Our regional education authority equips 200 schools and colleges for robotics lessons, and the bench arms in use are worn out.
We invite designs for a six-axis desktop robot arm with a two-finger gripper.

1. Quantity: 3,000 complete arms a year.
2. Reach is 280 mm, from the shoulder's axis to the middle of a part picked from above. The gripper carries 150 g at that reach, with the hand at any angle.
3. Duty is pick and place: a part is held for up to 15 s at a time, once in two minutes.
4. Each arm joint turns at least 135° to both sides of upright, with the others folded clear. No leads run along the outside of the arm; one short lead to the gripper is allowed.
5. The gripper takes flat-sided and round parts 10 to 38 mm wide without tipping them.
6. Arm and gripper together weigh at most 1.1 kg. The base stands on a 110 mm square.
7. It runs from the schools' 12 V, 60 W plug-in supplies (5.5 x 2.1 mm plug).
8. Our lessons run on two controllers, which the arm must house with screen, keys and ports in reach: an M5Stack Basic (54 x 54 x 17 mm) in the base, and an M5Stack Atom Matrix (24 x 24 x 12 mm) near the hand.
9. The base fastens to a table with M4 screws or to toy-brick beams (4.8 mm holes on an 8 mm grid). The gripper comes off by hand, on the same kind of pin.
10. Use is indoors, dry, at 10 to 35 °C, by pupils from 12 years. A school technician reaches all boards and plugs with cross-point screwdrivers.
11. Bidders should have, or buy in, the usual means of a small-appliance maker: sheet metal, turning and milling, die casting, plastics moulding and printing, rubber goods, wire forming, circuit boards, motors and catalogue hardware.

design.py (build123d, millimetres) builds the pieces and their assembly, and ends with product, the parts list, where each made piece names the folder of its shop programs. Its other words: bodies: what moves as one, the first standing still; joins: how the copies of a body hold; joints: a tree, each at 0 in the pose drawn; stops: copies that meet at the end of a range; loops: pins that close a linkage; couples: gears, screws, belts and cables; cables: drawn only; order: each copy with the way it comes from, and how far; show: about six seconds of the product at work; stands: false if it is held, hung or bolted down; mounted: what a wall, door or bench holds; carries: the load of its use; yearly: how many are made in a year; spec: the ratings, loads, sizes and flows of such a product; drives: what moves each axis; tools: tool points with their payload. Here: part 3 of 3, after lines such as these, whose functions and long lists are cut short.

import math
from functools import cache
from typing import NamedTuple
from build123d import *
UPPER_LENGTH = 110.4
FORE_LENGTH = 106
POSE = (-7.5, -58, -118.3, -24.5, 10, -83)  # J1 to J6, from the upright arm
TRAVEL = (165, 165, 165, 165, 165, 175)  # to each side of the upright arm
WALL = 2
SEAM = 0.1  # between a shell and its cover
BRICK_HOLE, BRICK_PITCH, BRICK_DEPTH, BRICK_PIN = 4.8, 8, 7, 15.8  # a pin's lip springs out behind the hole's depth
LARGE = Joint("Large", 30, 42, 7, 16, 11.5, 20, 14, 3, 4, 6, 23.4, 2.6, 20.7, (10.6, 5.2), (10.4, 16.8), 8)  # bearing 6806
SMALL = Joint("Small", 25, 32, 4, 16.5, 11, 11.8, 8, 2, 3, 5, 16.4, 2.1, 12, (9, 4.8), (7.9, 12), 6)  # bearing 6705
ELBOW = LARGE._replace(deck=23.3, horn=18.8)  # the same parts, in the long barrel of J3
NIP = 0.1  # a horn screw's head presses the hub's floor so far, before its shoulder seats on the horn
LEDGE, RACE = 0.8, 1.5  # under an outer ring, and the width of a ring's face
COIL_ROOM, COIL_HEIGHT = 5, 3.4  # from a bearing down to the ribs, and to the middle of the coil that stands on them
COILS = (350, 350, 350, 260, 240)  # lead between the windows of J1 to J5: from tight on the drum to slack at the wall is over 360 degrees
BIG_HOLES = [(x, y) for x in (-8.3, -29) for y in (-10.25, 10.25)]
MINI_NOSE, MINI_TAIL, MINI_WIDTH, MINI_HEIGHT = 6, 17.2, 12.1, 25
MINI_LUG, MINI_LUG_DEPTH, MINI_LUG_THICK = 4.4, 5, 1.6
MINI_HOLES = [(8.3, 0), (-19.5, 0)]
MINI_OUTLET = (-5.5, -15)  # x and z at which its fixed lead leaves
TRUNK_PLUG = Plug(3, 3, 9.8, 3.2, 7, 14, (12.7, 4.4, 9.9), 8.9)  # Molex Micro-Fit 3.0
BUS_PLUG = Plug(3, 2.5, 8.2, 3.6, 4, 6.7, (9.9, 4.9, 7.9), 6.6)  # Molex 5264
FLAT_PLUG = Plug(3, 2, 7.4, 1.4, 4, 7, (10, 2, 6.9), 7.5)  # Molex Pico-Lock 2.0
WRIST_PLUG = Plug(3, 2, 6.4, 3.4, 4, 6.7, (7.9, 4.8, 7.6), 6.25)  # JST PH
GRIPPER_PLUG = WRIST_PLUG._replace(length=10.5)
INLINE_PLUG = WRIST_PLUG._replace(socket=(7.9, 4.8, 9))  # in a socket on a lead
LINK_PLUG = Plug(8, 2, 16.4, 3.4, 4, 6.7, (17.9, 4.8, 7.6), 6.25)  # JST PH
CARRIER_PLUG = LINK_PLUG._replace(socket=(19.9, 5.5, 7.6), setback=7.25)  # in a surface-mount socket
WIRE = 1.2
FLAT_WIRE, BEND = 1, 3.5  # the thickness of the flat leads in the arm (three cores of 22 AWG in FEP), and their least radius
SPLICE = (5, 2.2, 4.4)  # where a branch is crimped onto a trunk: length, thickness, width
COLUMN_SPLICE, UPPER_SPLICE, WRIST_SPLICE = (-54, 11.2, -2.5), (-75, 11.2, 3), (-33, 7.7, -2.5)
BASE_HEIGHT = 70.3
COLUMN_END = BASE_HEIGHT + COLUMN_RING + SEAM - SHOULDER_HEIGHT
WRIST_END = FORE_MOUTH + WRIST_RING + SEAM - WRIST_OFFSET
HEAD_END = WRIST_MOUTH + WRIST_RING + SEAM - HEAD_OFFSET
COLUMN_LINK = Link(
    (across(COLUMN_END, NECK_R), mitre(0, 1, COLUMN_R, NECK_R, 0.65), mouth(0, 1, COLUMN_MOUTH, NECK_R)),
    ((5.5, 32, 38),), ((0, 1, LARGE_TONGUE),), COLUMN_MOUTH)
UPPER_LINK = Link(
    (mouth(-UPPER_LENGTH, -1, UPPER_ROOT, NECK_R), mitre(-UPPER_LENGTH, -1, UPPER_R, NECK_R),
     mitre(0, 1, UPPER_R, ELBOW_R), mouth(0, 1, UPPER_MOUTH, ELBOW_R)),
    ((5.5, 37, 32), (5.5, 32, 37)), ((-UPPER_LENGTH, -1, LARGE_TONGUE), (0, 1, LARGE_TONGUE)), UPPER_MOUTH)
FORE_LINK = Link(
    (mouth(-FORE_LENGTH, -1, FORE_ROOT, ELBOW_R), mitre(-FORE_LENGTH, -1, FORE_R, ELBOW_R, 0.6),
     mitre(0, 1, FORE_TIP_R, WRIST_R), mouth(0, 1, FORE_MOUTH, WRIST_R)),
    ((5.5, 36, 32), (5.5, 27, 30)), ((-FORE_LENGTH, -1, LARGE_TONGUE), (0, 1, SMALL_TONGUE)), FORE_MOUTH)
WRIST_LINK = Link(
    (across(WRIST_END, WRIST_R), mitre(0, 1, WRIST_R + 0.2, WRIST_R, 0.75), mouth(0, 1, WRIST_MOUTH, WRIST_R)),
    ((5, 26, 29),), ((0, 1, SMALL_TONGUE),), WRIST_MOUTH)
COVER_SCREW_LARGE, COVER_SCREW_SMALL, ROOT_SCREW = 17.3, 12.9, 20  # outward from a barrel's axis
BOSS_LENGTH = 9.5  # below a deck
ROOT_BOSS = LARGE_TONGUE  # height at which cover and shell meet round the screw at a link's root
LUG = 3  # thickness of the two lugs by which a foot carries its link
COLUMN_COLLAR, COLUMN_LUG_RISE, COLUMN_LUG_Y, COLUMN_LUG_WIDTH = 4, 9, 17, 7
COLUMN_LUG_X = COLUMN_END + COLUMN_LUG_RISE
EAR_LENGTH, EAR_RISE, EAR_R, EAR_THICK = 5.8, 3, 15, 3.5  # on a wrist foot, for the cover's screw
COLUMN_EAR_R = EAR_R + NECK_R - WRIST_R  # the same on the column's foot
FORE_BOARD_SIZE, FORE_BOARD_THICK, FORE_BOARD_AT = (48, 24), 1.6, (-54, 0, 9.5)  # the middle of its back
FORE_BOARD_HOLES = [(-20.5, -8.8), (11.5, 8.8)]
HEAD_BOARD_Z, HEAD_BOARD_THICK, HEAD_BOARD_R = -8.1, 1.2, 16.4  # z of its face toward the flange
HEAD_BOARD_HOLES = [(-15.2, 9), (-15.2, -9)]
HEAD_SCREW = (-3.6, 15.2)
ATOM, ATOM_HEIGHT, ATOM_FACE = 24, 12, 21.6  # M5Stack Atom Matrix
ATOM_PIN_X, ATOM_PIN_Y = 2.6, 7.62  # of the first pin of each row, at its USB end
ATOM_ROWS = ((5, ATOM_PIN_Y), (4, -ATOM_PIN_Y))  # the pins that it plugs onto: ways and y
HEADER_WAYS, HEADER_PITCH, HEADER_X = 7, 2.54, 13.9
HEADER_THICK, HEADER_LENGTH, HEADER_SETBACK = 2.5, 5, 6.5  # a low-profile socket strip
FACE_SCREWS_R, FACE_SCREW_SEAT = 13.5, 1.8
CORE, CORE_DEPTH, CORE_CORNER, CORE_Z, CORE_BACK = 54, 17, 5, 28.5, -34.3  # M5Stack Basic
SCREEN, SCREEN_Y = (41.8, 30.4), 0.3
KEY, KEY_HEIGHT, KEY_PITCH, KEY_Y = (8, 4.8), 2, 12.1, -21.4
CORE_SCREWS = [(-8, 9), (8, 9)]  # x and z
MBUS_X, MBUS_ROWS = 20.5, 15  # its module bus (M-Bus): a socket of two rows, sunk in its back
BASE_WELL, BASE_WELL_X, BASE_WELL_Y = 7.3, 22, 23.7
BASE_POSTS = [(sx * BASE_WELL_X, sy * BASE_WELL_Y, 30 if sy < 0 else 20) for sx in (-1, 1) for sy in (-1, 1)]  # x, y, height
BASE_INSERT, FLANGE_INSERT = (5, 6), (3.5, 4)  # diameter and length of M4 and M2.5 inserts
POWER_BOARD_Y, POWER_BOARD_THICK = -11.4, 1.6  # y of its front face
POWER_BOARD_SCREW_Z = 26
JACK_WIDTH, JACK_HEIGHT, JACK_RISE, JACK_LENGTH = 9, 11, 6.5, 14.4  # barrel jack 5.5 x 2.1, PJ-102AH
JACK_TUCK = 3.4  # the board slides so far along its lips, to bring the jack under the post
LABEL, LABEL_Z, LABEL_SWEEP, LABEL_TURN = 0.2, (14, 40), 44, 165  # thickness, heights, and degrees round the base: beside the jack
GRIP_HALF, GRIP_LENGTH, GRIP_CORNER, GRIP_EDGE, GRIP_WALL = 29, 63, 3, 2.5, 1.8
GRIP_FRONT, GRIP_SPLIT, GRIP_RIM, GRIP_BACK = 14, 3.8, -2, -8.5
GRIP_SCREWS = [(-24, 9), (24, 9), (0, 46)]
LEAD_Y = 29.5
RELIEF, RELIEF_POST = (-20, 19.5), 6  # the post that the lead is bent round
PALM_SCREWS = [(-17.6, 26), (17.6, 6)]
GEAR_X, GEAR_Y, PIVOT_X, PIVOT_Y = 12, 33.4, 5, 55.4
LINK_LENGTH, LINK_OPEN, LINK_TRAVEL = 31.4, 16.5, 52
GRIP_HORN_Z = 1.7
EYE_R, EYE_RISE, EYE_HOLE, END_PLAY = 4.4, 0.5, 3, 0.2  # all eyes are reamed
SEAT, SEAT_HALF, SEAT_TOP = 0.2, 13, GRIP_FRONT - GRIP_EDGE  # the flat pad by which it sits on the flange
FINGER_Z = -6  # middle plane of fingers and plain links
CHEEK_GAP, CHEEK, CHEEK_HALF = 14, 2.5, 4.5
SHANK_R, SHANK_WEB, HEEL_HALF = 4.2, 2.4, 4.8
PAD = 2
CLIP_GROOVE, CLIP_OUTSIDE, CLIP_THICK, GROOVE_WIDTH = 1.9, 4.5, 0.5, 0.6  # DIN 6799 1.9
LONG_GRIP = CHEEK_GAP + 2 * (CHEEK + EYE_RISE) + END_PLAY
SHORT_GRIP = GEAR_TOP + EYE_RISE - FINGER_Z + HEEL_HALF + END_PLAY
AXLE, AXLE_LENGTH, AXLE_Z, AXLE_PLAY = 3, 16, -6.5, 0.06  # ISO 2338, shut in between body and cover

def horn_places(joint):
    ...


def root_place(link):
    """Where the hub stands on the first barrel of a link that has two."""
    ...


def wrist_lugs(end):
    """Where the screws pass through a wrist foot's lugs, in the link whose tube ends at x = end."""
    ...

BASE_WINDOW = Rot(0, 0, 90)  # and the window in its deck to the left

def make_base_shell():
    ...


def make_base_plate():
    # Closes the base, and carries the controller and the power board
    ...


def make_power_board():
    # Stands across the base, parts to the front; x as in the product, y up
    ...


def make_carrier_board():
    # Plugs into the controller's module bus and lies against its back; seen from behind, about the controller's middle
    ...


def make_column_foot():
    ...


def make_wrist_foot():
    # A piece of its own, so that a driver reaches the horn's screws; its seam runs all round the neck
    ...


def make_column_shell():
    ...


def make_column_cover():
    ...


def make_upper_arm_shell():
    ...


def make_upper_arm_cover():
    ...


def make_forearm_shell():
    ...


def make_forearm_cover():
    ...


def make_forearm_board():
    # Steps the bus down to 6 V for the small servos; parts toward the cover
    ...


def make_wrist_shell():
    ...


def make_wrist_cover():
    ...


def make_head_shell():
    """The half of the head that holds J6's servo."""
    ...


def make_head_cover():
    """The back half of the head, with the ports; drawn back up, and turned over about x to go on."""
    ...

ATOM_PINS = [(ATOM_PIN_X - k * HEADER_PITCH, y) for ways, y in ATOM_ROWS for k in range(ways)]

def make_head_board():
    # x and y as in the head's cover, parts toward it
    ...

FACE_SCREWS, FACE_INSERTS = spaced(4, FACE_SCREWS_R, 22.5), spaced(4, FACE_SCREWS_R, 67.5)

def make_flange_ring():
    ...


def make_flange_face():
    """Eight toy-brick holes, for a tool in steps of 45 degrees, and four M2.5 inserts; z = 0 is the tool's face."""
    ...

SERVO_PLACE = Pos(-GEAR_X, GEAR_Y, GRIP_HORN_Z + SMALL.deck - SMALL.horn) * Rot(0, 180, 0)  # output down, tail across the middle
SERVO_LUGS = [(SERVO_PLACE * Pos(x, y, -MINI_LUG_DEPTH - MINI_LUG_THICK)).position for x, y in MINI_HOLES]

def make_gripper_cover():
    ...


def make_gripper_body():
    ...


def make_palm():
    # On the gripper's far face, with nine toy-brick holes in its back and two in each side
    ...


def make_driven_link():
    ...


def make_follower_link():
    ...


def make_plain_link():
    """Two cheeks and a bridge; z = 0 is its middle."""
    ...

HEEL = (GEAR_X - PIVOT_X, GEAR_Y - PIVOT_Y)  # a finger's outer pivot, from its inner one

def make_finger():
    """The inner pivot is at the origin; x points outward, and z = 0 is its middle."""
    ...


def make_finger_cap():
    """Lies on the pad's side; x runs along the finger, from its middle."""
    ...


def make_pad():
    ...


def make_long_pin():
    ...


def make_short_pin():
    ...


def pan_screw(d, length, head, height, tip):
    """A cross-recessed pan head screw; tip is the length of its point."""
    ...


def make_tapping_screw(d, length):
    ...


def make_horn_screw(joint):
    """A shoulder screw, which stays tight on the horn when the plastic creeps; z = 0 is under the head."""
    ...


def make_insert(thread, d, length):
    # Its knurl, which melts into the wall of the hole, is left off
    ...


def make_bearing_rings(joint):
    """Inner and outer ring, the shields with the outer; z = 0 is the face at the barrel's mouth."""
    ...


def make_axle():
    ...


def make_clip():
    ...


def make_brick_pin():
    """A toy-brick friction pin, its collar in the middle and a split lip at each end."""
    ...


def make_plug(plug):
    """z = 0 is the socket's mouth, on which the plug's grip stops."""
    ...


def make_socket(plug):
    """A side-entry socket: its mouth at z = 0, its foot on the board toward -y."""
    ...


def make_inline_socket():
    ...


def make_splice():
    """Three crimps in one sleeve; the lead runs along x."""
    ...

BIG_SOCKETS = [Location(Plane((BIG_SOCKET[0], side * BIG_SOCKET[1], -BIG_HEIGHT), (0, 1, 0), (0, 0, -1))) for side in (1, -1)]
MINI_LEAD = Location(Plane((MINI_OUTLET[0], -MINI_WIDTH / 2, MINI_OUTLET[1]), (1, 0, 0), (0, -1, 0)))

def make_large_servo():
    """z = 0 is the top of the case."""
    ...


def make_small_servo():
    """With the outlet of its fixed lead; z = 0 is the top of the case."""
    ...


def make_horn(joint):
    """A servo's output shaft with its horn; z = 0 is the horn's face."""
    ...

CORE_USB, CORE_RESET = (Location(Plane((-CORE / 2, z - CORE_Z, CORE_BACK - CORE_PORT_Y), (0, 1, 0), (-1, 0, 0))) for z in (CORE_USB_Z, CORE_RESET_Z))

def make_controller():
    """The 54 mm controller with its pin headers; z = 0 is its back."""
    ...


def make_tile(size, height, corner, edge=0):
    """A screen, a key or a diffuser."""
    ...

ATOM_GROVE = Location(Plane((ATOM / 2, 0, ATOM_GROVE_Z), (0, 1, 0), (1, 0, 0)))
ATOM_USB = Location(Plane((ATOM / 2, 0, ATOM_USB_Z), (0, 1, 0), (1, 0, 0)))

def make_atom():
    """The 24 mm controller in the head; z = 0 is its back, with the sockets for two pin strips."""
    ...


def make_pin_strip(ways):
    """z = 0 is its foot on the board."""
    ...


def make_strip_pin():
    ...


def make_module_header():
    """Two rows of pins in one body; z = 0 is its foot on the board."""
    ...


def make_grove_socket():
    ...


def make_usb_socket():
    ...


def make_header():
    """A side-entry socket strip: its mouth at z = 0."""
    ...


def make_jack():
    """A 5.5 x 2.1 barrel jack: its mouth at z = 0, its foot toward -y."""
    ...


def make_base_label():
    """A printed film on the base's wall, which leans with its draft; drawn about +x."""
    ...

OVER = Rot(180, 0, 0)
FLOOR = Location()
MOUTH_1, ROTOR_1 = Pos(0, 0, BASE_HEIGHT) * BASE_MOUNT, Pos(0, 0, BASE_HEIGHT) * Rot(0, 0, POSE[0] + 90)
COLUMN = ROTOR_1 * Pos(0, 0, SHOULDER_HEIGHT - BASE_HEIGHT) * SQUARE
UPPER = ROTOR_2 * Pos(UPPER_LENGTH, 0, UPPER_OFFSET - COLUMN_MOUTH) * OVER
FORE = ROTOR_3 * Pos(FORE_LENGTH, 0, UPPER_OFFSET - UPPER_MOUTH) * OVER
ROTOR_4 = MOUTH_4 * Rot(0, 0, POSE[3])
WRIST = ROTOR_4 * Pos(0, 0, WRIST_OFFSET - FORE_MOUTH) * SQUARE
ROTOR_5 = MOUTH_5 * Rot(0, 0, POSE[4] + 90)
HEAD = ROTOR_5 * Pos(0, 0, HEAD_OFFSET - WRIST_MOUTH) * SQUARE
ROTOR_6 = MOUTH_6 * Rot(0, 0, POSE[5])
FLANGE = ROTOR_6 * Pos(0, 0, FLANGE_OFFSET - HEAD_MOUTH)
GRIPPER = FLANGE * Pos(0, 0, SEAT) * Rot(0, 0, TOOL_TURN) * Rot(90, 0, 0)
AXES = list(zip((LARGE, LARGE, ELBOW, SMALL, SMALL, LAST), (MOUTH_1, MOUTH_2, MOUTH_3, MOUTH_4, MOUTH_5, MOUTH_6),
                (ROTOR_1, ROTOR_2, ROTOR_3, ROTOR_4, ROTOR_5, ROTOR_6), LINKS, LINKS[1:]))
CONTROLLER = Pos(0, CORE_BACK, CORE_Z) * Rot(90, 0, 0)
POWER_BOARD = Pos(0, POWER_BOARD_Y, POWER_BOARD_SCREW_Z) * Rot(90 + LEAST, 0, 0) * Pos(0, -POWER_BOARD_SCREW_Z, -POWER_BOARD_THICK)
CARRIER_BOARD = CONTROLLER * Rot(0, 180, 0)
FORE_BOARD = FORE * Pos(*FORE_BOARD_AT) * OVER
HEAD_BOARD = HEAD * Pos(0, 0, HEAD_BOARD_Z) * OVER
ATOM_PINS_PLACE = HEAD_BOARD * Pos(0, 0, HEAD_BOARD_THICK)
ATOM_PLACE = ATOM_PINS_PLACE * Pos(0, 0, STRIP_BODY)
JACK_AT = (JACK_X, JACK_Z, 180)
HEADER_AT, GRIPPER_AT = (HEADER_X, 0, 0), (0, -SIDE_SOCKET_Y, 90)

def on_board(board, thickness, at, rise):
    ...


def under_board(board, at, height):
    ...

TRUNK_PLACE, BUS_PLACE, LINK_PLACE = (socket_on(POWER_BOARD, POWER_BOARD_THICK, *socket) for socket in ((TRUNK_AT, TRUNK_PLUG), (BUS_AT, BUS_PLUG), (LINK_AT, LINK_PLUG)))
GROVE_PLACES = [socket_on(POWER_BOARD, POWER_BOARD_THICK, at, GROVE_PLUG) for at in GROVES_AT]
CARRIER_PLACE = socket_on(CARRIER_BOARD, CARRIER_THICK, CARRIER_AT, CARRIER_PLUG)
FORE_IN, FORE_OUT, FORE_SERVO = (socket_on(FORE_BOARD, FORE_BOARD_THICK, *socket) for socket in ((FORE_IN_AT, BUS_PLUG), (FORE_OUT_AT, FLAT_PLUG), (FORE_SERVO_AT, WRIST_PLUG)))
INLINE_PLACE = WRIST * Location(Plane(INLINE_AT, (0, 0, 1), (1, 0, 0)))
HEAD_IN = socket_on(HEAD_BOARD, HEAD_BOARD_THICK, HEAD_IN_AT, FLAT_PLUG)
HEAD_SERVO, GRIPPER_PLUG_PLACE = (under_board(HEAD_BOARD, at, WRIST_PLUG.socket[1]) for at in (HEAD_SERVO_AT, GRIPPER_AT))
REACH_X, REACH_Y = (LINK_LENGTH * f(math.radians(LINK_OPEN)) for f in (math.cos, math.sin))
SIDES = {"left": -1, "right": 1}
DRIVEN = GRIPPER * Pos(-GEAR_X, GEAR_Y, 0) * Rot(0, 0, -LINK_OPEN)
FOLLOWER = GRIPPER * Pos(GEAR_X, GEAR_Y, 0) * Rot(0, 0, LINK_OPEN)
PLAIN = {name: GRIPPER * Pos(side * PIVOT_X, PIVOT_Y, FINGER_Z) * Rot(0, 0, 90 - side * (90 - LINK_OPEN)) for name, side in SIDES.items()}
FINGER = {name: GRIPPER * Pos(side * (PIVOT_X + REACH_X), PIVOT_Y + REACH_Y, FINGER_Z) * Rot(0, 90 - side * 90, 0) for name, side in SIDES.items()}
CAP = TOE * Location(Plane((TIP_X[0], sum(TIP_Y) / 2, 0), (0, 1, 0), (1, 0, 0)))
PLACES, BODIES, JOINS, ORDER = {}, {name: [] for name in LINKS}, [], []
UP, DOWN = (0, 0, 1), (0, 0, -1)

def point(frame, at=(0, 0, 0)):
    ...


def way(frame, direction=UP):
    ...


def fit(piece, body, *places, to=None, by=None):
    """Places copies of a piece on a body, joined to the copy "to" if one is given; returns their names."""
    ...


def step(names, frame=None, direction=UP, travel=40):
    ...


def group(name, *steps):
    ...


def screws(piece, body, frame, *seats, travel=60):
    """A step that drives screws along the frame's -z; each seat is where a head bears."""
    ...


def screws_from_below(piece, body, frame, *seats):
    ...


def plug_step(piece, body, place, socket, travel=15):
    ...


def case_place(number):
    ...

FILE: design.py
def servo_steps(number, shell):
    """The servo of joint number is screwed into its shell."""
    joint, mouth_at, rotor, on, moves = AXES[number - 1]
    case_at = case_place(number)
    SHELLS.append(shell)
    DRIVES.append(fit(f"{joint.size} servo", on, case_at) + fit(f"{joint.size} servo horn", moves, rotor * Pos(0, 0, -joint.horn)))
    if joint.size == "Small":
        fixing = screws_from_below("Short screw", on, case_at, *((x, y, -MINI_LUG_DEPTH - MINI_LUG_THICK) for x, y in MINI_HOLES))
    else:
        fixing = screws("Short screw", on, case_at, *((x, y, WALL) for x, y in BIG_HOLES))
    return [step(shell), step(DRIVES[-1], mouth_at, DOWN, 80), fixing]


def servo_plug(number):
    """A lead's plug goes into the underside of a large servo."""
    return plug_step("Bus plug", AXES[number - 1][3], case_place(number) * BIG_SOCKETS[0], DRIVES[number - 1])


def hub_steps(number, hub_piece, names):
    """The lead is coiled in the open chamber, and passed through the loose bearing and the hub. Then the bearing is bonded in,
    and the hub pushed through it and screwed to the centred horn, with the zero marks in line."""
    joint, mouth_at, rotor, on, moves = AXES[number - 1]
    outer = fit(f"{joint.size} bearing outer ring", on, mouth_at, to=SHELLS[number - 1], by="glue")
    inner = fit(f"{joint.size} bearing inner ring", moves, rotor, to=hub_piece, by="press")
    seats = [(x, y, joint.floor - joint.horn) for x, y in horn_places(joint)]
    return [step(outer + inner, mouth_at, UP, 20), step(names, rotor, UP, 40), screws(f"{joint.size} horn screw", moves, rotor, *seats, travel=80)]


def cover_screw(link, joint, x):
    return (x, 0, link.mouth - joint.deck - BOSS_LENGTH - WALL)


def root_screw(link):
    return (root_place(link).position.X - ROOT_SCREW, 0, ROOT_BOSS - WALL)


def long_cover_steps(name, frame, link, joint, screw_x):
    limb = name.lower()
    return [step(fit(f"{name} cover", limb, frame), frame, DOWN, 50),
            screws_from_below("Long screw", limb, frame, cover_screw(link, joint, screw_x), root_screw(link))]


DRIVES, SHELLS = [], []

# ---- base; its two servo leads are long enough to be plugged in while the shell is held above the plate
board = fit("Power board", "base", POWER_BOARD)
trunk_socket, bus_socket, link_socket = (fit(f"{name} socket", "base", place, to=board, by="solder") for name, place in (("Trunk", TRUNK_PLACE), ("Bus", BUS_PLACE), ("Link", LINK_PLACE)))
ports = (fit("Supply jack", "base", on_board(POWER_BOARD, POWER_BOARD_THICK, JACK_AT, JACK_RISE), to=board, by="solder")
         + fit("Grove socket", "base", *GROVE_PLACES, to=board, by="solder"))
power = group("power board", step(board), step(trunk_socket + bus_socket + link_socket + ports, POWER_BOARD, UP, 20))
face = CONTROLLER * Pos(0, 0, CORE_DEPTH - 1)
core = fit("Controller", "base", CONTROLLER)
board = fit("Carrier board", "base", CARRIER_BOARD)
carrier_socket = fit("Carrier socket", "base", CARRIER_PLACE, to=board, by="solder")
module_header = fit("Module header", "base", CONTROLLER * Pos(MBUS_X, 0), to=board, by="solder")
JOINS.append([module_header[0], core[0], "press"])
carrier = group("carrier", step(board), step(carrier_socket, CARRIER_BOARD, UP, 15), step(module_header, CARRIER_BOARD, DOWN, 15))
controller = group("controller",
                   step(core + fit("Controller screen", "base", face * Pos(0, SCREEN_Y))
                        + fit("Controller key", "base", *(face * Pos(k * KEY_PITCH, KEY_Y) for k in (-1, 0, 1)), CONTROLLER * CORE_RESET * Pos(0, 0, -KEY_HEIGHT))
                        + fit("Controller USB", "base", CONTROLLER * CORE_USB)),
                   step(carrier, CONTROLLER, DOWN, 15))
plate = fit("Base plate", "base", FLOOR)
label_at = Rot(0, 0, LABEL_TURN)
base_top = group("base top", *servo_steps(1, fit("Base shell", "base", FLOOR)), servo_plug(1),
                 step(fit("Base label", "base", label_at, to=SHELLS[0], by="glue"), label_at, (1, 0, 0), 20))
ORDER += [step(plate),
          step(fit("Base insert", "base", *(Pos(x, y) * OVER for x, y, _ in BASE_POSTS), to=plate, by="press"), FLOOR, DOWN, 15),
          step(controller, CONTROLLER, UP, 30),
          screws_from_below("Controller screw", "base", CONTROLLER, *((x, z - CORE_Z, -WALL) for x, z in CORE_SCREWS)),
          {"put": power, "path": [[-JACK_TUCK, 0, 0], [round(70 * v, 2) for v in way(POWER_BOARD, (0, 1, 0))]]},
          screws_from_below("Long screw", "base", POWER_BOARD, *((side * BASE_WELL_X, POWER_BOARD_SCREW_Z, 0) for side in (-1, 1))),
          plug_step("Link plug", "base", CARRIER_PLACE, carrier_socket, 8), plug_step("Link plug", "base", LINK_PLACE, link_socket, 8),
          plug_step("Trunk plug", "base", TRUNK_PLACE, trunk_socket, 40), plug_step("Bus plug", "base", BUS_PLACE, bus_socket, 40),
          step(base_top, FLOOR, UP, 70),
          screws("Base screw", "base", FLOOR, *((x, y, height + WALL) for x, y, height in BASE_POSTS))]

# ---- column; here and further out, each plug of the trunk goes in once its link is mounted, before the cover
foot = fit("Column foot", "column", ROTOR_1 * OVER)
ORDER += [*hub_steps(1, foot, foot), step(fit("Splice", "column", COLUMN * Pos(*COLUMN_SPLICE)), ROTOR_1, UP, 30)]
column = group("column", *servo_steps(2, fit("Column shell", "column", COLUMN)))
ORDER += [step(column, COLUMN, UP, 70),
          screws_from_below("Column screw", "column", COLUMN, *((COLUMN_LUG_X, side * COLUMN_LUG_Y, -LUG / 2) for side in (-1, 1))),
          servo_plug(2), step(fit("Column cover", "column", COLUMN), COLUMN, DOWN, 50),
          screws_from_below("Short screw", "column", COLUMN, (COLUMN_END + EAR_RISE, 0, -COLUMN_EAR_R - WALL)),
          screws_from_below("Long screw", "column", COLUMN, cover_screw(COLUMN_LINK, LARGE, COVER_SCREW_LARGE))]

# ---- upper arm
shell = fit("Upper arm shell", "upper arm", UPPER)
upper_arm = group("upper arm", *servo_steps(3, shell))
ORDER += [*hub_steps(2, shell, upper_arm), servo_plug(3), step(fit("Splice", "upper arm", UPPER * Pos(*UPPER_SPLICE)), UPPER, DOWN, 30),
          *long_cover_steps("Upper arm", UPPER, UPPER_LINK, ELBOW, COVER_SCREW_LARGE)]

# ---- forearm
board = fit("Forearm board", "forearm", FORE_BOARD)
inlet, outlet, servo_socket = (fit(f"{name} socket", "forearm", place, to=board, by="solder") for name, place in (("Bus", FORE_IN), ("Flat", FORE_OUT), ("Wrist", FORE_SERVO)))
fore_board = group("forearm board", step(board), step(inlet + outlet + servo_socket, FORE_BOARD, UP, 15))
shell = fit("Forearm shell", "forearm", FORE)
forearm = group("forearm", *servo_steps(4, shell), step(fore_board, FORE_BOARD, UP, 35),
                screws("Short screw", "forearm", FORE_BOARD, *((x, y, FORE_BOARD_THICK) for x, y in FORE_BOARD_HOLES)),
                plug_step("Wrist plug", "forearm", FORE_SERVO, servo_socket, 5))
foot = fit("Wrist foot", "wrist", ROTOR_4 * OVER)
ORDER += [*hub_steps(3, shell, forearm), plug_step("Bus plug", "forearm", FORE_IN, inlet),
          *hub_steps(4, foot, foot), step(fit("Splice", "wrist", WRIST * Pos(*WRIST_SPLICE)), ROTOR_4, UP, 20), plug_step("Flat plug", "forearm", FORE_OUT, outlet, 5),
          *long_cover_steps("Forearm", FORE, FORE_LINK, SMALL, COVER_SCREW_SMALL)]

# ---- wrist
shell = fit("Wrist shell", "wrist", WRIST)
wrist = group("wrist", *servo_steps(5, shell))
inline_socket = fit("Inline socket", "wrist", INLINE_PLACE, to=shell, by="glue")
inline = group("inline plug", step(inline_socket), plug_step("Wrist plug", "wrist", INLINE_PLACE, inline_socket))
ORDER += [step(wrist, WRIST, UP, 60),
          screws_from_below("Long screw", "wrist", WRIST, *((x, y, -LUG / 2) for x, y in wrist_lugs(WRIST_END))),
          step(inline, WRIST, DOWN, 35), step(fit("Wrist cover", "wrist", WRIST), WRIST, DOWN, 35),
          screws_from_below("Short screw", "wrist", WRIST, (WRIST_END + EAR_RISE, 0, -EAR_R - WALL)),
          screws_from_below("Long screw", "wrist", WRIST, cover_screw(WRIST_LINK, SMALL, COVER_SCREW_SMALL))]

# ---- head
foot = fit("Wrist foot", "head", ROTOR_5 * OVER)
ORDER += hub_steps(5, foot, foot)
board = fit("Head board", "head", HEAD_BOARD)
inlet = fit("Flat socket", "head", HEAD_IN, to=board, by="solder")
servo_socket, gripper_socket = (fit("Wrist socket", "head", place, to=board, by="solder") for place in (HEAD_SERVO, GRIPPER_PLUG_PLACE))
header = fit("Pin header", "head", under_board(HEAD_BOARD, HEADER_AT, HEADER_THICK), to=board, by="solder")
strips = [name for size, (ways, y) in zip(("Long", "Short"), ATOM_ROWS)
          for name in fit(f"{size} pin strip", "head", ATOM_PINS_PLACE * Pos(ATOM_PIN_X - (ways - 1) * HEADER_PITCH / 2, y), to=board, by="solder")]
strip_pins = fit("Strip pin", "head", *(ATOM_PINS_PLACE * Pos(x, y) for x, y in ATOM_PINS))
atom = (fit("Head controller", "head", ATOM_PLACE) + fit("Head controller face", "head", ATOM_PLACE * Pos(0, 0, ATOM_HEIGHT))
        + fit("Head controller port", "head", ATOM_PLACE * ATOM_GROVE) + fit("Head controller USB", "head", ATOM_PLACE * ATOM_USB))
JOINS += [[atom[0], pin, "press"] for pin in strip_pins]
head_board = group("head board", step(board), step(inlet, HEAD, DOWN, 15), step(servo_socket + gripper_socket + header, HEAD, UP, 15),
                   step(strips + strip_pins, HEAD, DOWN, 15), step(atom, HEAD, DOWN, 15))
head = group("head", *servo_steps(6, fit("Head shell", "head", HEAD)), step(head_board, HEAD, DOWN, 30),
             screws_from_below("Short screw", "head", HEAD, *((x, y, HEAD_BOARD_Z - HEAD_BOARD_THICK) for x, y in HEAD_BOARD_HOLES)),
             plug_step("Wrist plug", "head", HEAD_SERVO, servo_socket))
ORDER += [step(head, HEAD, (1, 0, 0), 30),
          screws_from_below("Long screw", "head", HEAD, *((x, y, -LUG / 2) for x, y in wrist_lugs(HEAD_END))),
          {"put": fit("Flat plug", "head", HEAD_IN, to=inlet, by="press"), "path": [way(HEAD, leg) for leg in ((-FLAT_PLUG.depth - 0.03, 0, 0), (0, 1.7, 0), (0, 0, -20))]},
          step(fit("Head cover", "head", HEAD * OVER), HEAD, DOWN, 40),
          screws_from_below("Short screw", "head", HEAD, (HEAD_END + EAR_RISE, 0, -EAR_R - WALL)),
          screws_from_below("Long screw", "head", HEAD, (*HEAD_SCREW, -SEAM - WALL))]

# ---- flange
ring = fit("Flange ring", "hand", ROTOR_6 * OVER)
ORDER += hub_steps(6, ring, ring)
flange_face = fit("Flange face", "hand", FLANGE)
built = group("flange face", step(flange_face),
              step(fit("Flange insert", "hand", *(FLANGE * Pos(x, y) for x, y in FACE_INSERTS), to=flange_face, by="press"), FLANGE, UP, 10))
ORDER += [step(built, FLANGE, UP, 25), screws("Long screw", "hand", FLANGE, *((x, y, -FACE_SCREW_SEAT) for x, y in FACE_SCREWS))]

# ---- gripper
fingers = {}
for name in SIDES:
    limb, cap_at = f"{name} finger", FINGER[name] * CAP
    finger = fit("Finger", limb, FINGER[name])
    cap = fit("Finger cap", limb, cap_at, to=finger, by="glue")
    fingers[name] = group(limb, step(finger), step(cap, cap_at, DOWN, 20),
                          step(fit("Finger pad", limb, cap_at * Pos(0, 0, -PAD), to=cap, by="glue"), cap_at, DOWN, 10))


def pin_steps(piece, body, grip, *seats):
    """Pins go in from the far face; each clip is pushed into its groove from the side."""
    places = [GRIPPER * Pos(*seat) for seat in seats]
    pins = fit(piece, body, *places)
    steps = [step(pins, GRIPPER, DOWN, 30)]
    for pin, place in zip(pins, places):
        clip_at = place * Pos(0, 0, grip) * Rot(0, 0, -90)
        steps.append(step(fit("Pin clip", body, clip_at, to=[pin], by="snap"), clip_at, (-1, 0, 0), 8))
    return steps


horn_at = DRIVEN * Pos(0, 0, GRIP_HORN_Z) * Rot(0, 180, 0)
DRIVES.append(fit("Gripper servo", "hand", GRIPPER * SERVO_PLACE) + fit("Gripper servo horn", "driven link", horn_at))
gripper_front = group("gripper front", step(fit("Gripper cover", "hand", GRIPPER)), step(DRIVES[-1], GRIPPER, DOWN, 40),
                      screws_from_below("Short screw", "hand", GRIPPER, *((lug.X, lug.Y, lug.Z - MINI_LUG_THICK) for lug in SERVO_LUGS)),
                      step(fit("Driven link", "driven link", DRIVEN), GRIPPER, DOWN, 15),
                      screws("Small horn screw", "driven link", horn_at, *((x, y, SMALL.floor) for x, y in horn_places(SMALL))))
gripper_body = fit("Gripper body", "hand", GRIPPER)
steps = [step(gripper_body),
         step(fit("Gear axle", "hand", GRIPPER * Pos(GEAR_X, GEAR_Y, AXLE_Z)), GRIPPER, UP, 20),
         step(fit("Follower link", "follower link", FOLLOWER), GRIPPER, UP, 20)]
pin_z = FINGER_Z - CHEEK_GAP / 2 - CHEEK - EYE_RISE
for name, side in SIDES.items():
    steps += [step(fit("Plain link", f"{name} plain link", PLAIN[name]), PLAIN[name], (1, 0, 0), 30),
              *pin_steps("Long pin", f"{name} plain link", LONG_GRIP, (side * PIVOT_X, PIVOT_Y, pin_z))]
steps += [step(gripper_front, GRIPPER, UP, 30),
          screws_from_below("Long screw", "hand", GRIPPER, *((x, y, GRIP_SPLIT - WALL) for x, y in GRIP_SCREWS)),
          step(fit("Palm", "hand", GRIPPER), GRIPPER, DOWN, 20),
          screws_from_below("Long screw", "hand", GRIPPER, *((x, y, GRIP_BACK - WALL) for x, y in PALM_SCREWS))]
for name, side in SIDES.items():
    steps += [step(fingers[name], FINGER[name], (1, 0, 0), 35),
              *pin_steps("Long pin", f"{name} finger", LONG_GRIP, (side * (PIVOT_X + REACH_X), PIVOT_Y + REACH_Y, pin_z)),
              *pin_steps("Short pin", f"{name} finger", SHORT_GRIP, (side * (GEAR_X + REACH_X), GEAR_Y + REACH_Y, FINGER_Z - HEEL_HALF))]
gripper = group("gripper", *steps)
mounting_pins = fit("Mounting pin", "hand", *(GRIPPER * Pos(side * BRICK_PITCH, -SEAT) * Rot(-90, 0, 0) for side in (-1, 1)), to=flange_face, by="snap")
JOINS += [[pin, gripper_body[0], "snap"] for pin in mounting_pins]
ORDER += [step(mounting_pins, FLANGE, UP, 15), step(gripper, FLANGE, UP, 20),
          plug_step("Gripper plug", "head", GRIPPER_PLUG_PLACE, gripper_socket)]


# ================================================================ leads
def lead(d, finish, *runs):
    """A lead along runs of (body, frame, corners); each corner is rounded as widely as its two legs allow."""
    bodies, corners = zip(*((body, (frame * Pos(*at)).position) for body, frame, places in runs for at in places))
    legs = [end - start for start, end in zip(corners, corners[1:])]
    ways = [leg.normalized() for leg in legs]
    turns = [0, *(math.tan(math.radians(before.get_angle(after)) / 2) for before, after in zip(ways, ways[1:])), 0]
    fits = [leg.length / max(first + second, 0.001) for leg, first, second in zip(legs, turns, turns[1:])]
    spots = [(bodies[0], corners[0], ways[0])]
    for k in range(1, len(legs)):
        reach, before, after = min(fits[k - 1], fits[k]) * turns[k], ways[k - 1], ways[k]
        spots.append((bodies[k], corners[k] - before * reach, before))
        if turns[k] > 0.45:  # the middle of a long arc
            spots.append((bodies[k], corners[k] + (after - before).normalized() * reach * (math.hypot(1, turns[k]) - 1) / turns[k], (before + after).normalized()))
        spots.append((bodies[k], corners[k] + after * reach, after))
    spots.append((bodies[-1], corners[-1], ways[-1]))
    kept = [spot for spot, following in zip(spots, spots[1:]) if (following[1] - spot[1]).length > 0.3] + spots[-1:]
    return {"d": d, "finish": finish, "through": [[body, [round(v, 2) for v in at], [round(v, 3) for v in ahead]] for body, at, ahead in kept]}


def polar(radius, degrees, z):
    return (radius * math.cos(math.radians(degrees)), radius * math.sin(math.radians(degrees)), z)


def out_of(body, socket, plug, rise=BEND + 0.1):
    """From a plug's contacts straight out to the first corner."""
    end = plug.length - plug.depth
    return (body, socket, [(0, 0, end - 0.8), (0, 0, end + rise)])


def into(body, socket, plug, rise=BEND + 0.1):
    return (body, socket, out_of(body, socket, plug, rise)[2][::-1])


def from_small_servo(number, rise):
    return (AXES[number - 1][3], case_place(number) * MINI_LEAD, [(0, 0, -3), (0, 0, rise)])


def to_large_servo(number, rise=BEND + 0.1):
    return into(AXES[number - 1][3], case_place(number) * BIG_SOCKETS[0], BUS_PLUG, rise)


def through_joint(number):
    """Up through the deck, round the hub like a clock spring, and out through the hub. A bead of silicone fixes the lead in each window."""
    joint, mouth_at, rotor, on, moves = AXES[number - 1]
    deck = Pos(0, 0, BASE_HEIGHT) * BASE_WINDOW if number == 1 else mouth_at
    window = (deck.inverse() * rotor * Pos(0, -1, 0)).position
    pitch, level = FLAT_WIRE + 0.04, -joint.width - COIL_HEIGHT
    wall, drum = joint.outside / 2 - LEDGE - pitch / 2 - 0.15, joint.drum / 2 + pitch / 2 + 0.05
    wrap = (90 - math.degrees(math.atan2(window.Y, window.X))) % 360
    wrap += 360 * round((math.degrees(2 * COILS[number - 1] / (wall + drum)) - wrap) / 360)
    # The turns lie packed against the wall or on the drum, and cross the free room between two places along the coil
    free = wall - drum - pitch * wrap / 360
    inward = (wall - pitch * wrap / 720 - COILS[number - 1] / math.radians(wrap)) / free
    leaves, arrives = max(1 - 2 * inward, 0), min(2 - 2 * inward, 1)
    count = round((wrap - 65) / 30)
    stride = (wrap - 65) / count
    coil = []
    for angle in (35 + stride * k for k in range(count + 1)):
        crossed = min(max((angle / wrap - leaves) / (arrives - leaves), 0), 1)
        coil.append(polar((wall - pitch * angle / 360 - free * crossed) / math.cos(math.radians(stride / 2)), 90 - angle, level))
    outer, inner = joint.window_r[1] + joint.window[1] / 2 - pitch / 2 - 0.1, joint.drum / 2 - 0.5
    return [(on, deck, [(-2.5, outer, -joint.deck - 6), (-2.5, outer, level), *coil]), (moves, rotor, [(-2.5, -inner, level), (-2.5, -inner, level + 11)])]


def gripper_wire(k, finish):
    """One of the three strands of the gripper's lead: from its servo, round the post that takes the pull, out through the notch, and in a free loop to the head."""
    x, level, y = SERVO_PLACE.position.X - MINI_OUTLET[0] + k * WRIST_PLUG.pitch, GRIP_SPLIT + (1.6 + k) * WIRE, GEAR_Y - MINI_WIDTH / 2
    z = SERVO_PLACE.position.Z - MINI_OUTLET[1]
    round_post = [tuple(Vector(RELIEF) + Vector(polar((RELIEF_POST + WIRE) / 2 + 0.7, turn, level))) for turn in (-78, -130, -182)]
    notch = [(along - GRIP_HALF, LEAD_Y, level) for along in (5.8, 1.7, 0, -5)]
    within = [(x, y + 3.5, z), (x, y + 0.6, z), (x, y - 3.1, z), (x, y - 3.1, level), *round_post, *notch]
    loop = [((-41, 15, -1.5), (-0.8, 0.1, 0.6)), ((-43, 3, -0.8), (-0.85, 0.1, 0.5)), ((-38.5, -7, 7), (-0.85, 0, 0.5))]
    on_head = [((-28.5, -14.5, 21), (-0.75, -0.4, 0.5)), ((-18.5, -21.5, 33.5), (-0.6, -0.6, 0.6)), ((-8.5, -29, 38.5), (-0.6, -0.4, 0.7)), ((-3, -39, 37), (0.4, -0.2, 0.9))]
    free, fixed = ([tuple(Vector(at) + Vector(side) * k * WIRE) for at, side in run] for run in (loop, on_head))
    return lead(WIRE, finish, ("hand", GRIPPER, within + free), ("head", GRIPPER, fixed),
                into("head", GRIPPER_PLUG_PLACE * Pos(k * GRIPPER_PLUG.pitch, 0), GRIPPER_PLUG, 8))

def from_splice(body, frame, at, rise):
    """A branch leaves its splice along the trunk."""
    x, y, z = at
    return (body, frame, [(x + along, y, z) for along in (0, SPLICE[0] / 2, SPLICE[0] / 2 + rise)])


def link_wire(k, finish):
    """One of the eight cores from the power board to the controller's carrier."""
    shift = Pos(0, 0, ((LINK_PLUG.ways - 1) / 2 - k) * LINK_PLUG.pitch)
    return lead(WIRE, finish, out_of("base", shift * LINK_PLACE, LINK_PLUG, 7), into("base", shift * CARRIER_PLACE, LINK_PLUG, 7))


BUS = "black plastic"
BESIDE_SERVO = [(-33, 15.8, -2.5), (-14, 17.5, -1)]
LEADS = [
    *(link_wire(k, f"{colour} plastic") for k, colour in enumerate(("black", "orange", "green", "blue", "white", "yellow", "red", "black"))),
    # J1's lead and the arm's trunk, each with its slack loop in the base
    lead(FLAT_WIRE, BUS, out_of("base", BUS_PLACE, BUS_PLUG), ("base", FLOOR, [(14.7, -13, 29.5), (14.7, -2, 29.5), (19, 6, 50), (38, 2, 50), (38, -2, 11), (26, 12, 11)]), to_large_servo(1, 11)),
    lead(FLAT_WIRE, BUS, out_of("base", TRUNK_PLACE, TRUNK_PLUG), ("base", FLOOR, [(-14.7, -13, 36), (-14.7, -3, 33), (-17, -2, 11), (-20, 14, 11), (-36, 12, 14), (-38, 0, 28), (-33, -2.5, 48.3)]),
         *through_joint(1), ("column", COLUMN, [(-41.5, 11.2, -2.5), *BESIDE_SERVO]),
         *through_joint(2), ("upper arm", UPPER, [(-UPPER_LENGTH - 2.5, 11.2, 3), (-50, 11.2, 3), *BESIDE_SERVO]),
         *through_joint(3), ("forearm", FORE, [(-FORE_LENGTH - 2.5, 11.2, 16)]), into("forearm", FORE_IN, BUS_PLUG, 12)),
    lead(FLAT_WIRE, BUS, from_splice("column", COLUMN, COLUMN_SPLICE, 4.5), ("column", COLUMN, [(-40, 5.1, -18.8)]), to_large_servo(2)),
    lead(FLAT_WIRE, BUS, from_splice("upper arm", UPPER, UPPER_SPLICE, 7.5), ("upper arm", UPPER, [(-42, 5.1, -18.8)]), to_large_servo(3)),
    # The wrist's trunk with its branch, and the fixed leads of J4 to J6
    lead(FLAT_WIRE, BUS, out_of("forearm", FORE_OUT, FLAT_PLUG, 2.5), ("forearm", FORE, [(-15, 12, 5)]),
         *through_joint(4), ("wrist", WRIST, [(-26, 7.7, -2.5), (-14, 12, 4)]),
         *through_joint(5), into("head", HEAD_IN, FLAT_PLUG)),
    lead(FLAT_WIRE, BUS, from_splice("wrist", WRIST, WRIST_SPLICE, 3.2), ("wrist", INLINE_PLACE, [(0, 0, -INLINE_PLUG.socket[2] - 5), (0, 0, 0.8 - INLINE_PLUG.socket[2])])),
    lead(FLAT_WIRE, BUS, from_small_servo(4, 6), ("forearm", FORE, [(-16, -12, 2)]), into("forearm", FORE_SERVO, WRIST_PLUG)),
    lead(FLAT_WIRE, BUS, from_small_servo(5, 6), ("wrist", WRIST, [(-5.5, -11, -4.5), (4, -9, -3)]), into("wrist", INLINE_PLACE, WRIST_PLUG, 13)),
    lead(FLAT_WIRE, BUS, from_small_servo(6, 6.5), ("head", HEAD, [(-19, -12.6, 2.6), (-24, -6, 2.6), (-32.4, -5.5, 2.6)]), into("head", HEAD_SERVO, WRIST_PLUG)),
    gripper_wire(-1, "black plastic"), gripper_wire(0, "black plastic"), gripper_wire(1, "white plastic"),
]


def copies(piece, shape):
    return [place * shape for place in PLACES[piece]]


if __name__ == "__main__":
    large_inner, large_outer = make_bearing_rings(LARGE)
    small_inner, small_outer = make_bearing_rings(SMALL)
    assembly = Compound(children=[
        *copies("Base shell", make_base_shell()),  # Base shell
        *copies("Base plate", make_base_plate()),  # Base plate
        *copies("Power board", make_power_board()),  # Power board
        *copies("Carrier board", make_carrier_board()),  # Carrier board
        *copies("Column foot", make_column_foot()),  # Column foot
        *copies("Column shell", make_column_shell()),  # Column shell
        *copies("Column cover", make_column_cover()),  # Column cover
        *copies("Upper arm shell", make_upper_arm_shell()),  # Upper arm shell
        *copies("Upper arm cover", make_upper_arm_cover()),  # Upper arm cover
        *copies("Forearm shell", make_forearm_shell()),  # Forearm shell
        *copies("Forearm cover", make_forearm_cover()),  # Forearm cover
        *copies("Forearm board", make_forearm_board()),  # Forearm board
        *copies("Wrist foot", make_wrist_foot()),  # Wrist foot
        *copies("Wrist shell", make_wrist_shell()),  # Wrist shell
        *copies("Wrist cover", make_wrist_cover()),  # Wrist cover
        *copies("Head shell", make_head_shell()),  # Head shell
        *copies("Head cover", make_head_cover()),  # Head cover
        *copies("Head board", make_head_board()),  # Head board
        *copies("Flange ring", make_flange_ring()),  # Flange ring
        *copies("Flange face", make_flange_face()),  # Flange face
        *copies("Gripper body", make_gripper_body()),  # Gripper body
        *copies("Gripper cover", make_gripper_cover()),  # Gripper cover
        *copies("Palm", make_palm()),  # Palm
        *copies("Driven link", make_driven_link()),  # Driven link
        *copies("Follower link", make_follower_link()),  # Follower link
        *copies("Plain link", make_plain_link()),  # Plain link
        *copies("Finger", make_finger()),  # Finger
        *copies("Finger cap", make_finger_cap()),  # Finger cap
        *copies("Finger pad", make_pad()),  # Finger pad
        *copies("Long pin", make_long_pin()),  # Long pin
        *copies("Short pin", make_short_pin()),  # Short pin
        *copies("Large servo", make_large_servo()),  # Large servo
        *copies("Large servo horn", make_horn(LARGE)),  # Large servo horn
        *copies("Small servo", make_small_servo()),  # Small servo
        *copies("Small servo horn", make_horn(SMALL)),  # Small servo horn
        *copies("Gripper servo", make_small_servo()),  # Gripper servo
        *copies("Gripper servo horn", make_horn(SMALL)),  # Gripper servo horn
        *copies("Large bearing inner ring", large_inner),  # Large bearing inner ring
        *copies("Large bearing outer ring", large_outer),  # Large bearing outer ring
        *copies("Small bearing inner ring", small_inner),  # Small bearing inner ring
        *copies("Small bearing outer ring", small_outer),  # Small bearing outer ring
        *copies("Controller", make_controller()),  # Controller
        *copies("Controller screen", make_tile(SCREEN, 0.9, 0)),  # Controller screen
        *copies("Controller key", make_tile(KEY, KEY_HEIGHT, 1, 0.5)),  # Controller key
        *copies("Controller USB", make_usb_socket()),  # Controller USB
        *copies("Head controller", make_atom()),  # Head controller
        *copies("Head controller face", make_tile((ATOM_FACE, ATOM_FACE), WALL, 2, 0.4)),  # Head controller face
        *copies("Head controller port", make_grove_socket()),  # Head controller port
        *copies("Head controller USB", make_usb_socket()),  # Head controller USB
        *copies("Supply jack", make_jack()),  # Supply jack
        *copies("Base label", make_base_label()),  # Base label
        *copies("Grove socket", make_grove_socket()),  # Grove socket
        *copies("Pin header", make_header()),  # Pin header
        *copies("Long pin strip", make_pin_strip(ATOM_ROWS[0][0])),  # Long pin strip
        *copies("Short pin strip", make_pin_strip(ATOM_ROWS[1][0])),  # Short pin strip
        *copies("Strip pin", make_strip_pin()),  # Strip pin
        *copies("Module header", make_module_header()),  # Module header
        *copies("Trunk socket", make_socket(TRUNK_PLUG)),  # Trunk socket
        *copies("Bus socket", make_socket(BUS_PLUG)),  # Bus socket
        *copies("Flat socket", make_socket(FLAT_PLUG)),  # Flat socket
        *copies("Wrist socket", make_socket(WRIST_PLUG)),  # Wrist socket
        *copies("Inline socket", make_inline_socket()),  # Inline socket
        *copies("Link socket", make_socket(LINK_PLUG)),  # Link socket
        *copies("Carrier socket", make_socket(CARRIER_PLUG)),  # Carrier socket
        *copies("Trunk plug", make_plug(TRUNK_PLUG)),  # Trunk plug
        *copies("Bus plug", make_plug(BUS_PLUG)),  # Bus plug
        *copies("Flat plug", make_plug(FLAT_PLUG)),  # Flat plug
        *copies("Wrist plug", make_plug(WRIST_PLUG)),  # Wrist plug
        *copies("Link plug", make_plug(LINK_PLUG)),  # Link plug
        *copies("Gripper plug", make_plug(GRIPPER_PLUG)),  # Gripper plug
        *copies("Splice", make_splice()),  # Splice
        *copies("Short screw", make_tapping_screw(2, 6)),  # Short screw
        *copies("Long screw", make_tapping_screw(2, 8)),  # Long screw
        *copies("Column screw", make_tapping_screw(2.9, 13)),  # Column screw
        *copies("Base screw", make_tapping_screw(2.9, 9.5)),  # Base screw
        *copies("Controller screw", pan_screw(3, 6, 5.6, 2.4, 0.36)),  # Controller screw
        *copies("Large horn screw", make_horn_screw(LARGE)),  # Large horn screw
        *copies("Small horn screw", make_horn_screw(SMALL)),  # Small horn screw
        *copies("Base insert", make_insert(4, *BASE_INSERT)),  # Base insert
        *copies("Flange insert", make_insert(2.5, *FLANGE_INSERT)),  # Flange insert
        *copies("Gear axle", make_axle()),  # Gear axle
        *copies("Pin clip", make_clip()),  # Pin clip
        *copies("Mounting pin", make_brick_pin()),  # Mounting pin
    ])


# ================================================================ product
WHITE, CREAM, GREY, BLACK = "#f4f4f2 plastic", "#f1efe2 plastic", "#8b9492 plastic", "#1b1b1d plastic"
LARGE_SERVO = "serial bus servo, STS3215 size, 12 V winding (14 V at most), 2.9 N m and 2.7 A at stall, 1:345, 12-bit magnetic encoder"
SMALL_SERVO, GRIPPER_SERVO = (f"serial bus servo, STS3032 size, 6 V, 0.44 N m and 1.2 A at stall, 12-bit magnetic encoder, with a {length} fixed lead" for length in ("short", "long"))
STRIP = "pin strip 2.54, broken to length"
BASIC, MATRIX = "M5Stack Basic ESP32 controller with display, 5 V", "M5Stack Atom Matrix ESP32 controller, 5 V"


def made(name, finish, material="PC-ABS"):
    return {name: {"folder": name.lower().replace(" ", "_"), "material": material, "finish": finish}}


def bought(name, finish, material, grams, **more):
    return {"bought": name, "finish": finish, "material": material, "grams": grams, **more}


def tapped(d, pitch, places, start, end):
    return [{"male": False, "d": d, "pitch": pitch, "from": [x, y, start], "to": [x, y, end]} for x, y in places]


def horn_threads(joint, pitch):
    return tapped(joint.horn_screw, pitch, horn_places(joint), 0, -joint.horn_screw)


def horn_screw(joint, pitch, grams):
    """Locked by a patch, since liquid thread lock cracks PC-ABS."""
    d, shoulder = joint.horn_screw, joint.floor - NIP
    return bought(f"shoulder screw {joint.shoulder} x {shoulder:g}, thread M{d} x {d}, pan head with cross recess, nylon locking patch", "zinc steel", "bolt steel 23MnB4", grams,
                  threads=[{"male": True, "d": d, "pitch": pitch, "from": [0, 0, -shoulder], "to": [0, 0, -shoulder - d]}])


def hinge(name, on, moves, frame, direction=UP, **more):
    return {"name": name, "type": "hinge", "on": on, "moves": moves, "at": point(frame), "axis": way(frame, direction), **more}


def move(seconds, grip, *angles):
    return {"move": {"grip": grip, **{f"J{k + 1}": round(angle - POSE[k], 1) for k, angle in enumerate(angles)}}, "seconds": seconds}


product = {
    "name": "Six-axis desktop robot arm with adaptive two-finger gripper",
    "yearly": 3000,
    "pieces": {
        **made("Base shell", GREY), **made("Base plate", GREY), **made("Column foot", WHITE), **made("Column shell", WHITE), **made("Column cover", WHITE),
        **made("Upper arm shell", WHITE), **made("Upper arm cover", WHITE), **made("Forearm shell", WHITE), **made("Forearm cover", WHITE),
        **made("Wrist foot", WHITE), **made("Wrist shell", WHITE), **made("Wrist cover", WHITE), **made("Head shell", WHITE), **made("Head cover", WHITE),
        **made("Flange ring", GREY), **made("Flange face", BLACK),
        **made("Gripper body", WHITE), **made("Gripper cover", WHITE), **made("Palm", WHITE), **made("Finger cap", WHITE), **made("Finger", CREAM),
        **made("Driven link", CREAM, "acetal (POM)"), **made("Follower link", CREAM, "PA6"), **made("Plain link", CREAM, "acetal (POM)"),
        **made("Finger pad", "black rubber", "rubber NBR"),
        **made("Long pin", "stainless steel", "stainless steel 304"), **made("Short pin", "stainless steel", "stainless steel 304"),
        **made("Power board", "#1f6b3a plastic", "FR4"), **made("Forearm board", "#1f6b3a plastic", "FR4"), **made("Head board", "#1f6b3a plastic", "FR4"),
        **made("Carrier board", "#1f6b3a plastic", "FR4"),
        "Large servo": bought(LARGE_SERVO, BLACK, "PA6-GF30", 51),
        "Large servo horn": bought(LARGE_SERVO, "aluminium", "aluminium 6061-T6", 4, threads=horn_threads(LARGE, 0.5)),
        "Small servo": bought(SMALL_SERVO, "black paint", "aluminium 6061-T6", 19),
        "Small servo horn": bought(SMALL_SERVO, "steel", "steel C45", 2, threads=horn_threads(SMALL, 0.4)),
        "Gripper servo": bought(GRIPPER_SERVO, "black paint", "aluminium 6061-T6", 19),
        "Gripper servo horn": bought(GRIPPER_SERVO, "steel", "steel C45", 2, threads=horn_threads(SMALL, 0.4)),
        "Large bearing inner ring": bought("ball bearing 6806-2Z 30x42x7", "steel", "bearing steel 100Cr6", 9),
        "Large bearing outer ring": bought("ball bearing 6806-2Z 30x42x7", "steel", "bearing steel 100Cr6", 15),
        "Small bearing inner ring": bought("ball bearing 6705-2Z 25x32x4", "steel", "bearing steel 100Cr6", 3),
        "Small bearing outer ring": bought("ball bearing 6705-2Z 25x32x4", "steel", "bearing steel 100Cr6", 4),
        "Controller": bought(BASIC, BLACK, "PC", 40, threads=tapped(3, 0.5, [(x, z - CORE_Z) for x, z in CORE_SCREWS], 0, 5)),
        "Controller screen": bought(BASIC, "#46484c plastic", "glass", 6),
        "Controller key": bought(BASIC, "#d8dadc plastic", "PC", 0.1),
        "Controller USB": bought(BASIC, "steel", "stainless steel 304", 0.6),
        "Head controller": bought(MATRIX, "#c4c6c8 plastic", "PC", 6),
        "Head controller face": bought(MATRIX, "#e2e4e6 plastic", "PC", 1),
        "Head controller port": bought(MATRIX, "#d9cfb4 plastic", "PA6", 0.3),
        "Head controller USB": bought(MATRIX, "steel", "stainless steel 304", 0.6),
        "Supply jack": bought("DC barrel jack 5.5 x 2.1, board mount, PJ-102AH, 5 A", BLACK, "PBT-GF30", 1.5),
        "Base label": bought("self-adhesive label, printed: Fasten the base before you plug in the supply", "#f4c51c plastic", "PC", 0.2),
        "Grove socket": bought("Grove socket HY2.0, 4-way, side entry", BLACK, "PA6", 0.4),
        "Pin header": bought("socket strip 2.54, 7-way, side entry, low profile", BLACK, "PBT-GF30", 0.6),
        "Long pin strip": bought(STRIP, BLACK, "PBT-GF30", 0.12),
        "Short pin strip": bought(STRIP, BLACK, "PBT-GF30", 0.1),
        "Strip pin": bought(STRIP, "brass", "brass C260", 0.04),
        "Module header": bought("pin header 2.54, 2 x 15", BLACK, "PBT-GF30", 1.8),
        "Trunk socket": bought("Molex Micro-Fit 3.0 socket, 3-way, 8.5 A", BLACK, "PBT-GF30", 0.9),
        "Bus socket": bought("Molex 5268 socket, 3-way, 3 A", CREAM, "PA6", 0.4),
        "Flat socket": bought("Molex Pico-Lock 2.0 socket, 3-way, 5.5 A", BLACK, "PA6", 0.2),
        "Wrist socket": bought("JST PH socket, 3-way, 2 A", CREAM, "PA6", 0.3),
        "Inline socket": bought("wire-to-wire socket for JST PH, 3-way, 2 A", CREAM, "PA6", 0.3),
        "Link socket": bought("JST PH socket, 8-way, 2 A", CREAM, "PA6", 0.7),
        "Carrier socket": bought("JST PH socket, 8-way, surface mount, 2 A", CREAM, "PA6", 0.9),
        "Trunk plug": bought("Molex Micro-Fit 3.0 plug, 3-way, 8.5 A", BLACK, "PA6", 0.8),
        "Bus plug": bought("Molex 5264 plug, 3-way, 3 A", CREAM, "PA6", 0.4),
        "Flat plug": bought("Molex Pico-Lock 2.0 plug, 3-way, 5.5 A", BLACK, "PA6", 0.15),
        "Wrist plug": bought("JST PH plug, 3-way, 2 A", CREAM, "PA6", 0.2),
        "Link plug": bought("JST PH plug, 8-way, 2 A", CREAM, "PA6", 0.5),
        "Gripper plug": bought("plug 2.0, 3-way, long grip, 2 A", WHITE, "PA6", 0.3),
        "Splice": bought("crimp splice for three cores of 22 AWG, in a shrink sleeve", BLACK, "brass C260", 0.3),
        "Short screw": {"bought": "TAPPING 2x6"},
        "Long screw": {"bought": "TAPPING 2x8"},
        "Column screw": {"bought": "TAPPING 2.9x13"},
        "Base screw": {"bought": "TAPPING 2.9x9.5"},
        "Controller screw": {"bought": "ISO7045 M3x6"},
        "Large horn screw": horn_screw(LARGE, 0.5, 0.8),
        "Small horn screw": horn_screw(SMALL, 0.4, 0.35),
        "Base insert": {"bought": "INSERT M4x6"},
        "Flange insert": {"bought": "INSERT M2.5x4"},
        "Gear axle": {"bought": f"ISO2338 {AXLE}x{AXLE_LENGTH}"},
        "Pin clip": {"bought": f"DIN6799 {CLIP_GROOVE}", "finish": "blackened steel"},
        "Mounting pin": bought("toy-brick friction pin 4.8 x 16", BLACK, "acetal (POM)", 0.2, flexible=True),
    },
    "bodies": BODIES,
    "joins": JOINS,
    # Each range is that of its joint alone, and the controller has to keep the links apart: past 151 degrees of J2
    # the elbow meets the base, and past 157 of J3 the forearm meets the column.
    # With J3 folded to 118, the head's cover meets the upper arm past about 90 degrees of J4.
    "joints": [
        *(hinge(f"J{k + 1}", on, moves, mouth_at, range=[round(end - POSE[k], 1) for end in (-TRAVEL[k], TRAVEL[k])])
          for k, (_, mouth_at, _, on, moves) in enumerate(AXES)),
        hinge("grip", "hand", "driven link", DRIVEN, DOWN, range=[0, LINK_TRAVEL]),
        hinge("follower", "hand", "follower link", FOLLOWER, DOWN),
        *(hinge(f"{name} rocker", "hand", f"{name} plain link", PLAIN[name]) for name in SIDES),
        *(hinge(f"{name} knuckle", crank, f"{name} finger", FINGER[name] * Pos(*HEEL)) for name, crank in zip(SIDES, ("driven link", "follower link"))),
    ],
    "loops": [{"between": [f"{name} plain link", f"{name} finger"], "at": point(FINGER[name]), "axis": way(GRIPPER)} for name in SIDES],
    "couples": [{"follows": "follower", "drive": "grip", "ratio": -1, "between": ["Follower link-1", "Driven link-1"]}],
    "stops": [{"joint": "grip", "at": at, "between": ["Follower link-1", "Gripper body-1"]} for at in (0, LINK_TRAVEL)],
    # At full reach with the payload, J2 to J5 hold 1.45, 0.8, 0.4 and 0.3 N m; the empty arm asks 1.02 of J2, just over its rating. The payload is for pick and place:
    # J2 holds it for good within about 200 mm, and J4 and J5, which it takes over their rating, for 20 seconds at a time and one seventh of the time.
    "drives": [
        *({"joint": f"J{k + 1}", "by": DRIVES[k], "rated": 0.98, "peak": 2.9, "speed": 160} for k in range(3)),
        *({"joint": f"J{k + 1}", "by": DRIVES[k], "rated": 0.15, "peak": 0.44, "speed": 160} for k in range(3, 6)),
        {"joint": "grip", "by": DRIVES[6], "rated": 0.15, "peak": 0.44, "speed": 90},
    ],
    "tools": [{"on": "Finger pad-1", "at": point(FINGER["left"] * CAP, (0, 0, -PAD)), "payload_kg": 0.15}],
    "carries": [{"on": ["Finger pad-1", "Finger pad-2"], "newtons": 1.5}],

    # Supply: a plug-in unit of 12 V, 5 A at the jack, through the fuse and past the TVS and the braking clamp (13.6 V) on the power board.
    # Rail +12V, 4.4 A while the payload is held at full reach: J1 0.2, J2 1.3, J3 0.8, the forearm board 1.6 and the base's 5 V 0.5.
    #   J1's servo has a lead of its own (3 A plugs and fuse, 2.7 A at stall). The arm's trunk (8.5 A plug, 8.3 A with all stalled) has
    #   a crimped branch with a 3 A plug to each of J2 and J3 (2.7 A), and ends on the forearm board (3 A plug, 2.9 A).
    # Rail +6V from the forearm board, 2.9 A in that pose and 5.4 A with all stalled. J4's lead plugs in there (2 A plug, 1.2 A at stall).
    #   The wrist's trunk (5.5 A plugs, 4.2 A) has a branch to J5's lead, and ends on the head board, which takes the leads of J6 and,
    #   behind a resettable fuse, of the gripper (2 A plugs, 1.2 A each).
    # Rail +5V in the base, 1 A at most from the power board: the controller, through its carrier, and the two Grove ports.
    # Rail +5V in the head, 0.6 A at most from the head board: the head controller and the pin header.
    # Each 5 V rail is fed through a diode, so that a USB lead can't feed the motors.
    # Each servo holds its driver and its encoder, and cuts its own drive when it stalls. The supply limits at 5 A, so the controller starts the joints on ramps.
    # The third core of every lead is the half-duplex bus that both controllers share.
    # There are no brakes, fans or stop button: pulling the supply stops the drives, and the arm may sink.
    "cables": LEADS,
    "order": ORDER,
    "show": [
        move(1.6, 0, 20, -25, 73, 8, 0, -90),
        move(0.5, 0, 20, -34, 89, 33, 0, -90),
        move(0.6, LINK_TRAVEL - 8, 20, -34, 89, 33, 0, -90),
        move(0.5, LINK_TRAVEL - 8, 20, -16, 70, -4, 0, -90),
        move(0.9, LINK_TRAVEL - 8, 95, 5, 45, -20, 55, 0),
        move(0.9, LINK_TRAVEL - 8, 155, -25, 73, 8, 0, 0),
        move(0.4, LINK_TRAVEL - 8, 155, -34, 89, 33, 0, 0),
        move(0.5, 0, 155, -34, 89, 33, 0, 0),
        move(0.4, 0, 155, -16, 70, -4, 0, 0),
        move(1.6, 0, *POSE),
    ],
    "stands": False,
    "mounted": ["Base plate-1"],
    "spec": {"grams": 853 + 88, "volts": 12, "watts": 60,  # the arm and the gripper; the supply's rating
             "loads": [{"joint": "grip", "newton_metres": 0.44}, {"joint": "J2", "newton_metres": 2.9}, {"joint": "J4", "newton_metres": 0.44}]},  # servos at stall
}
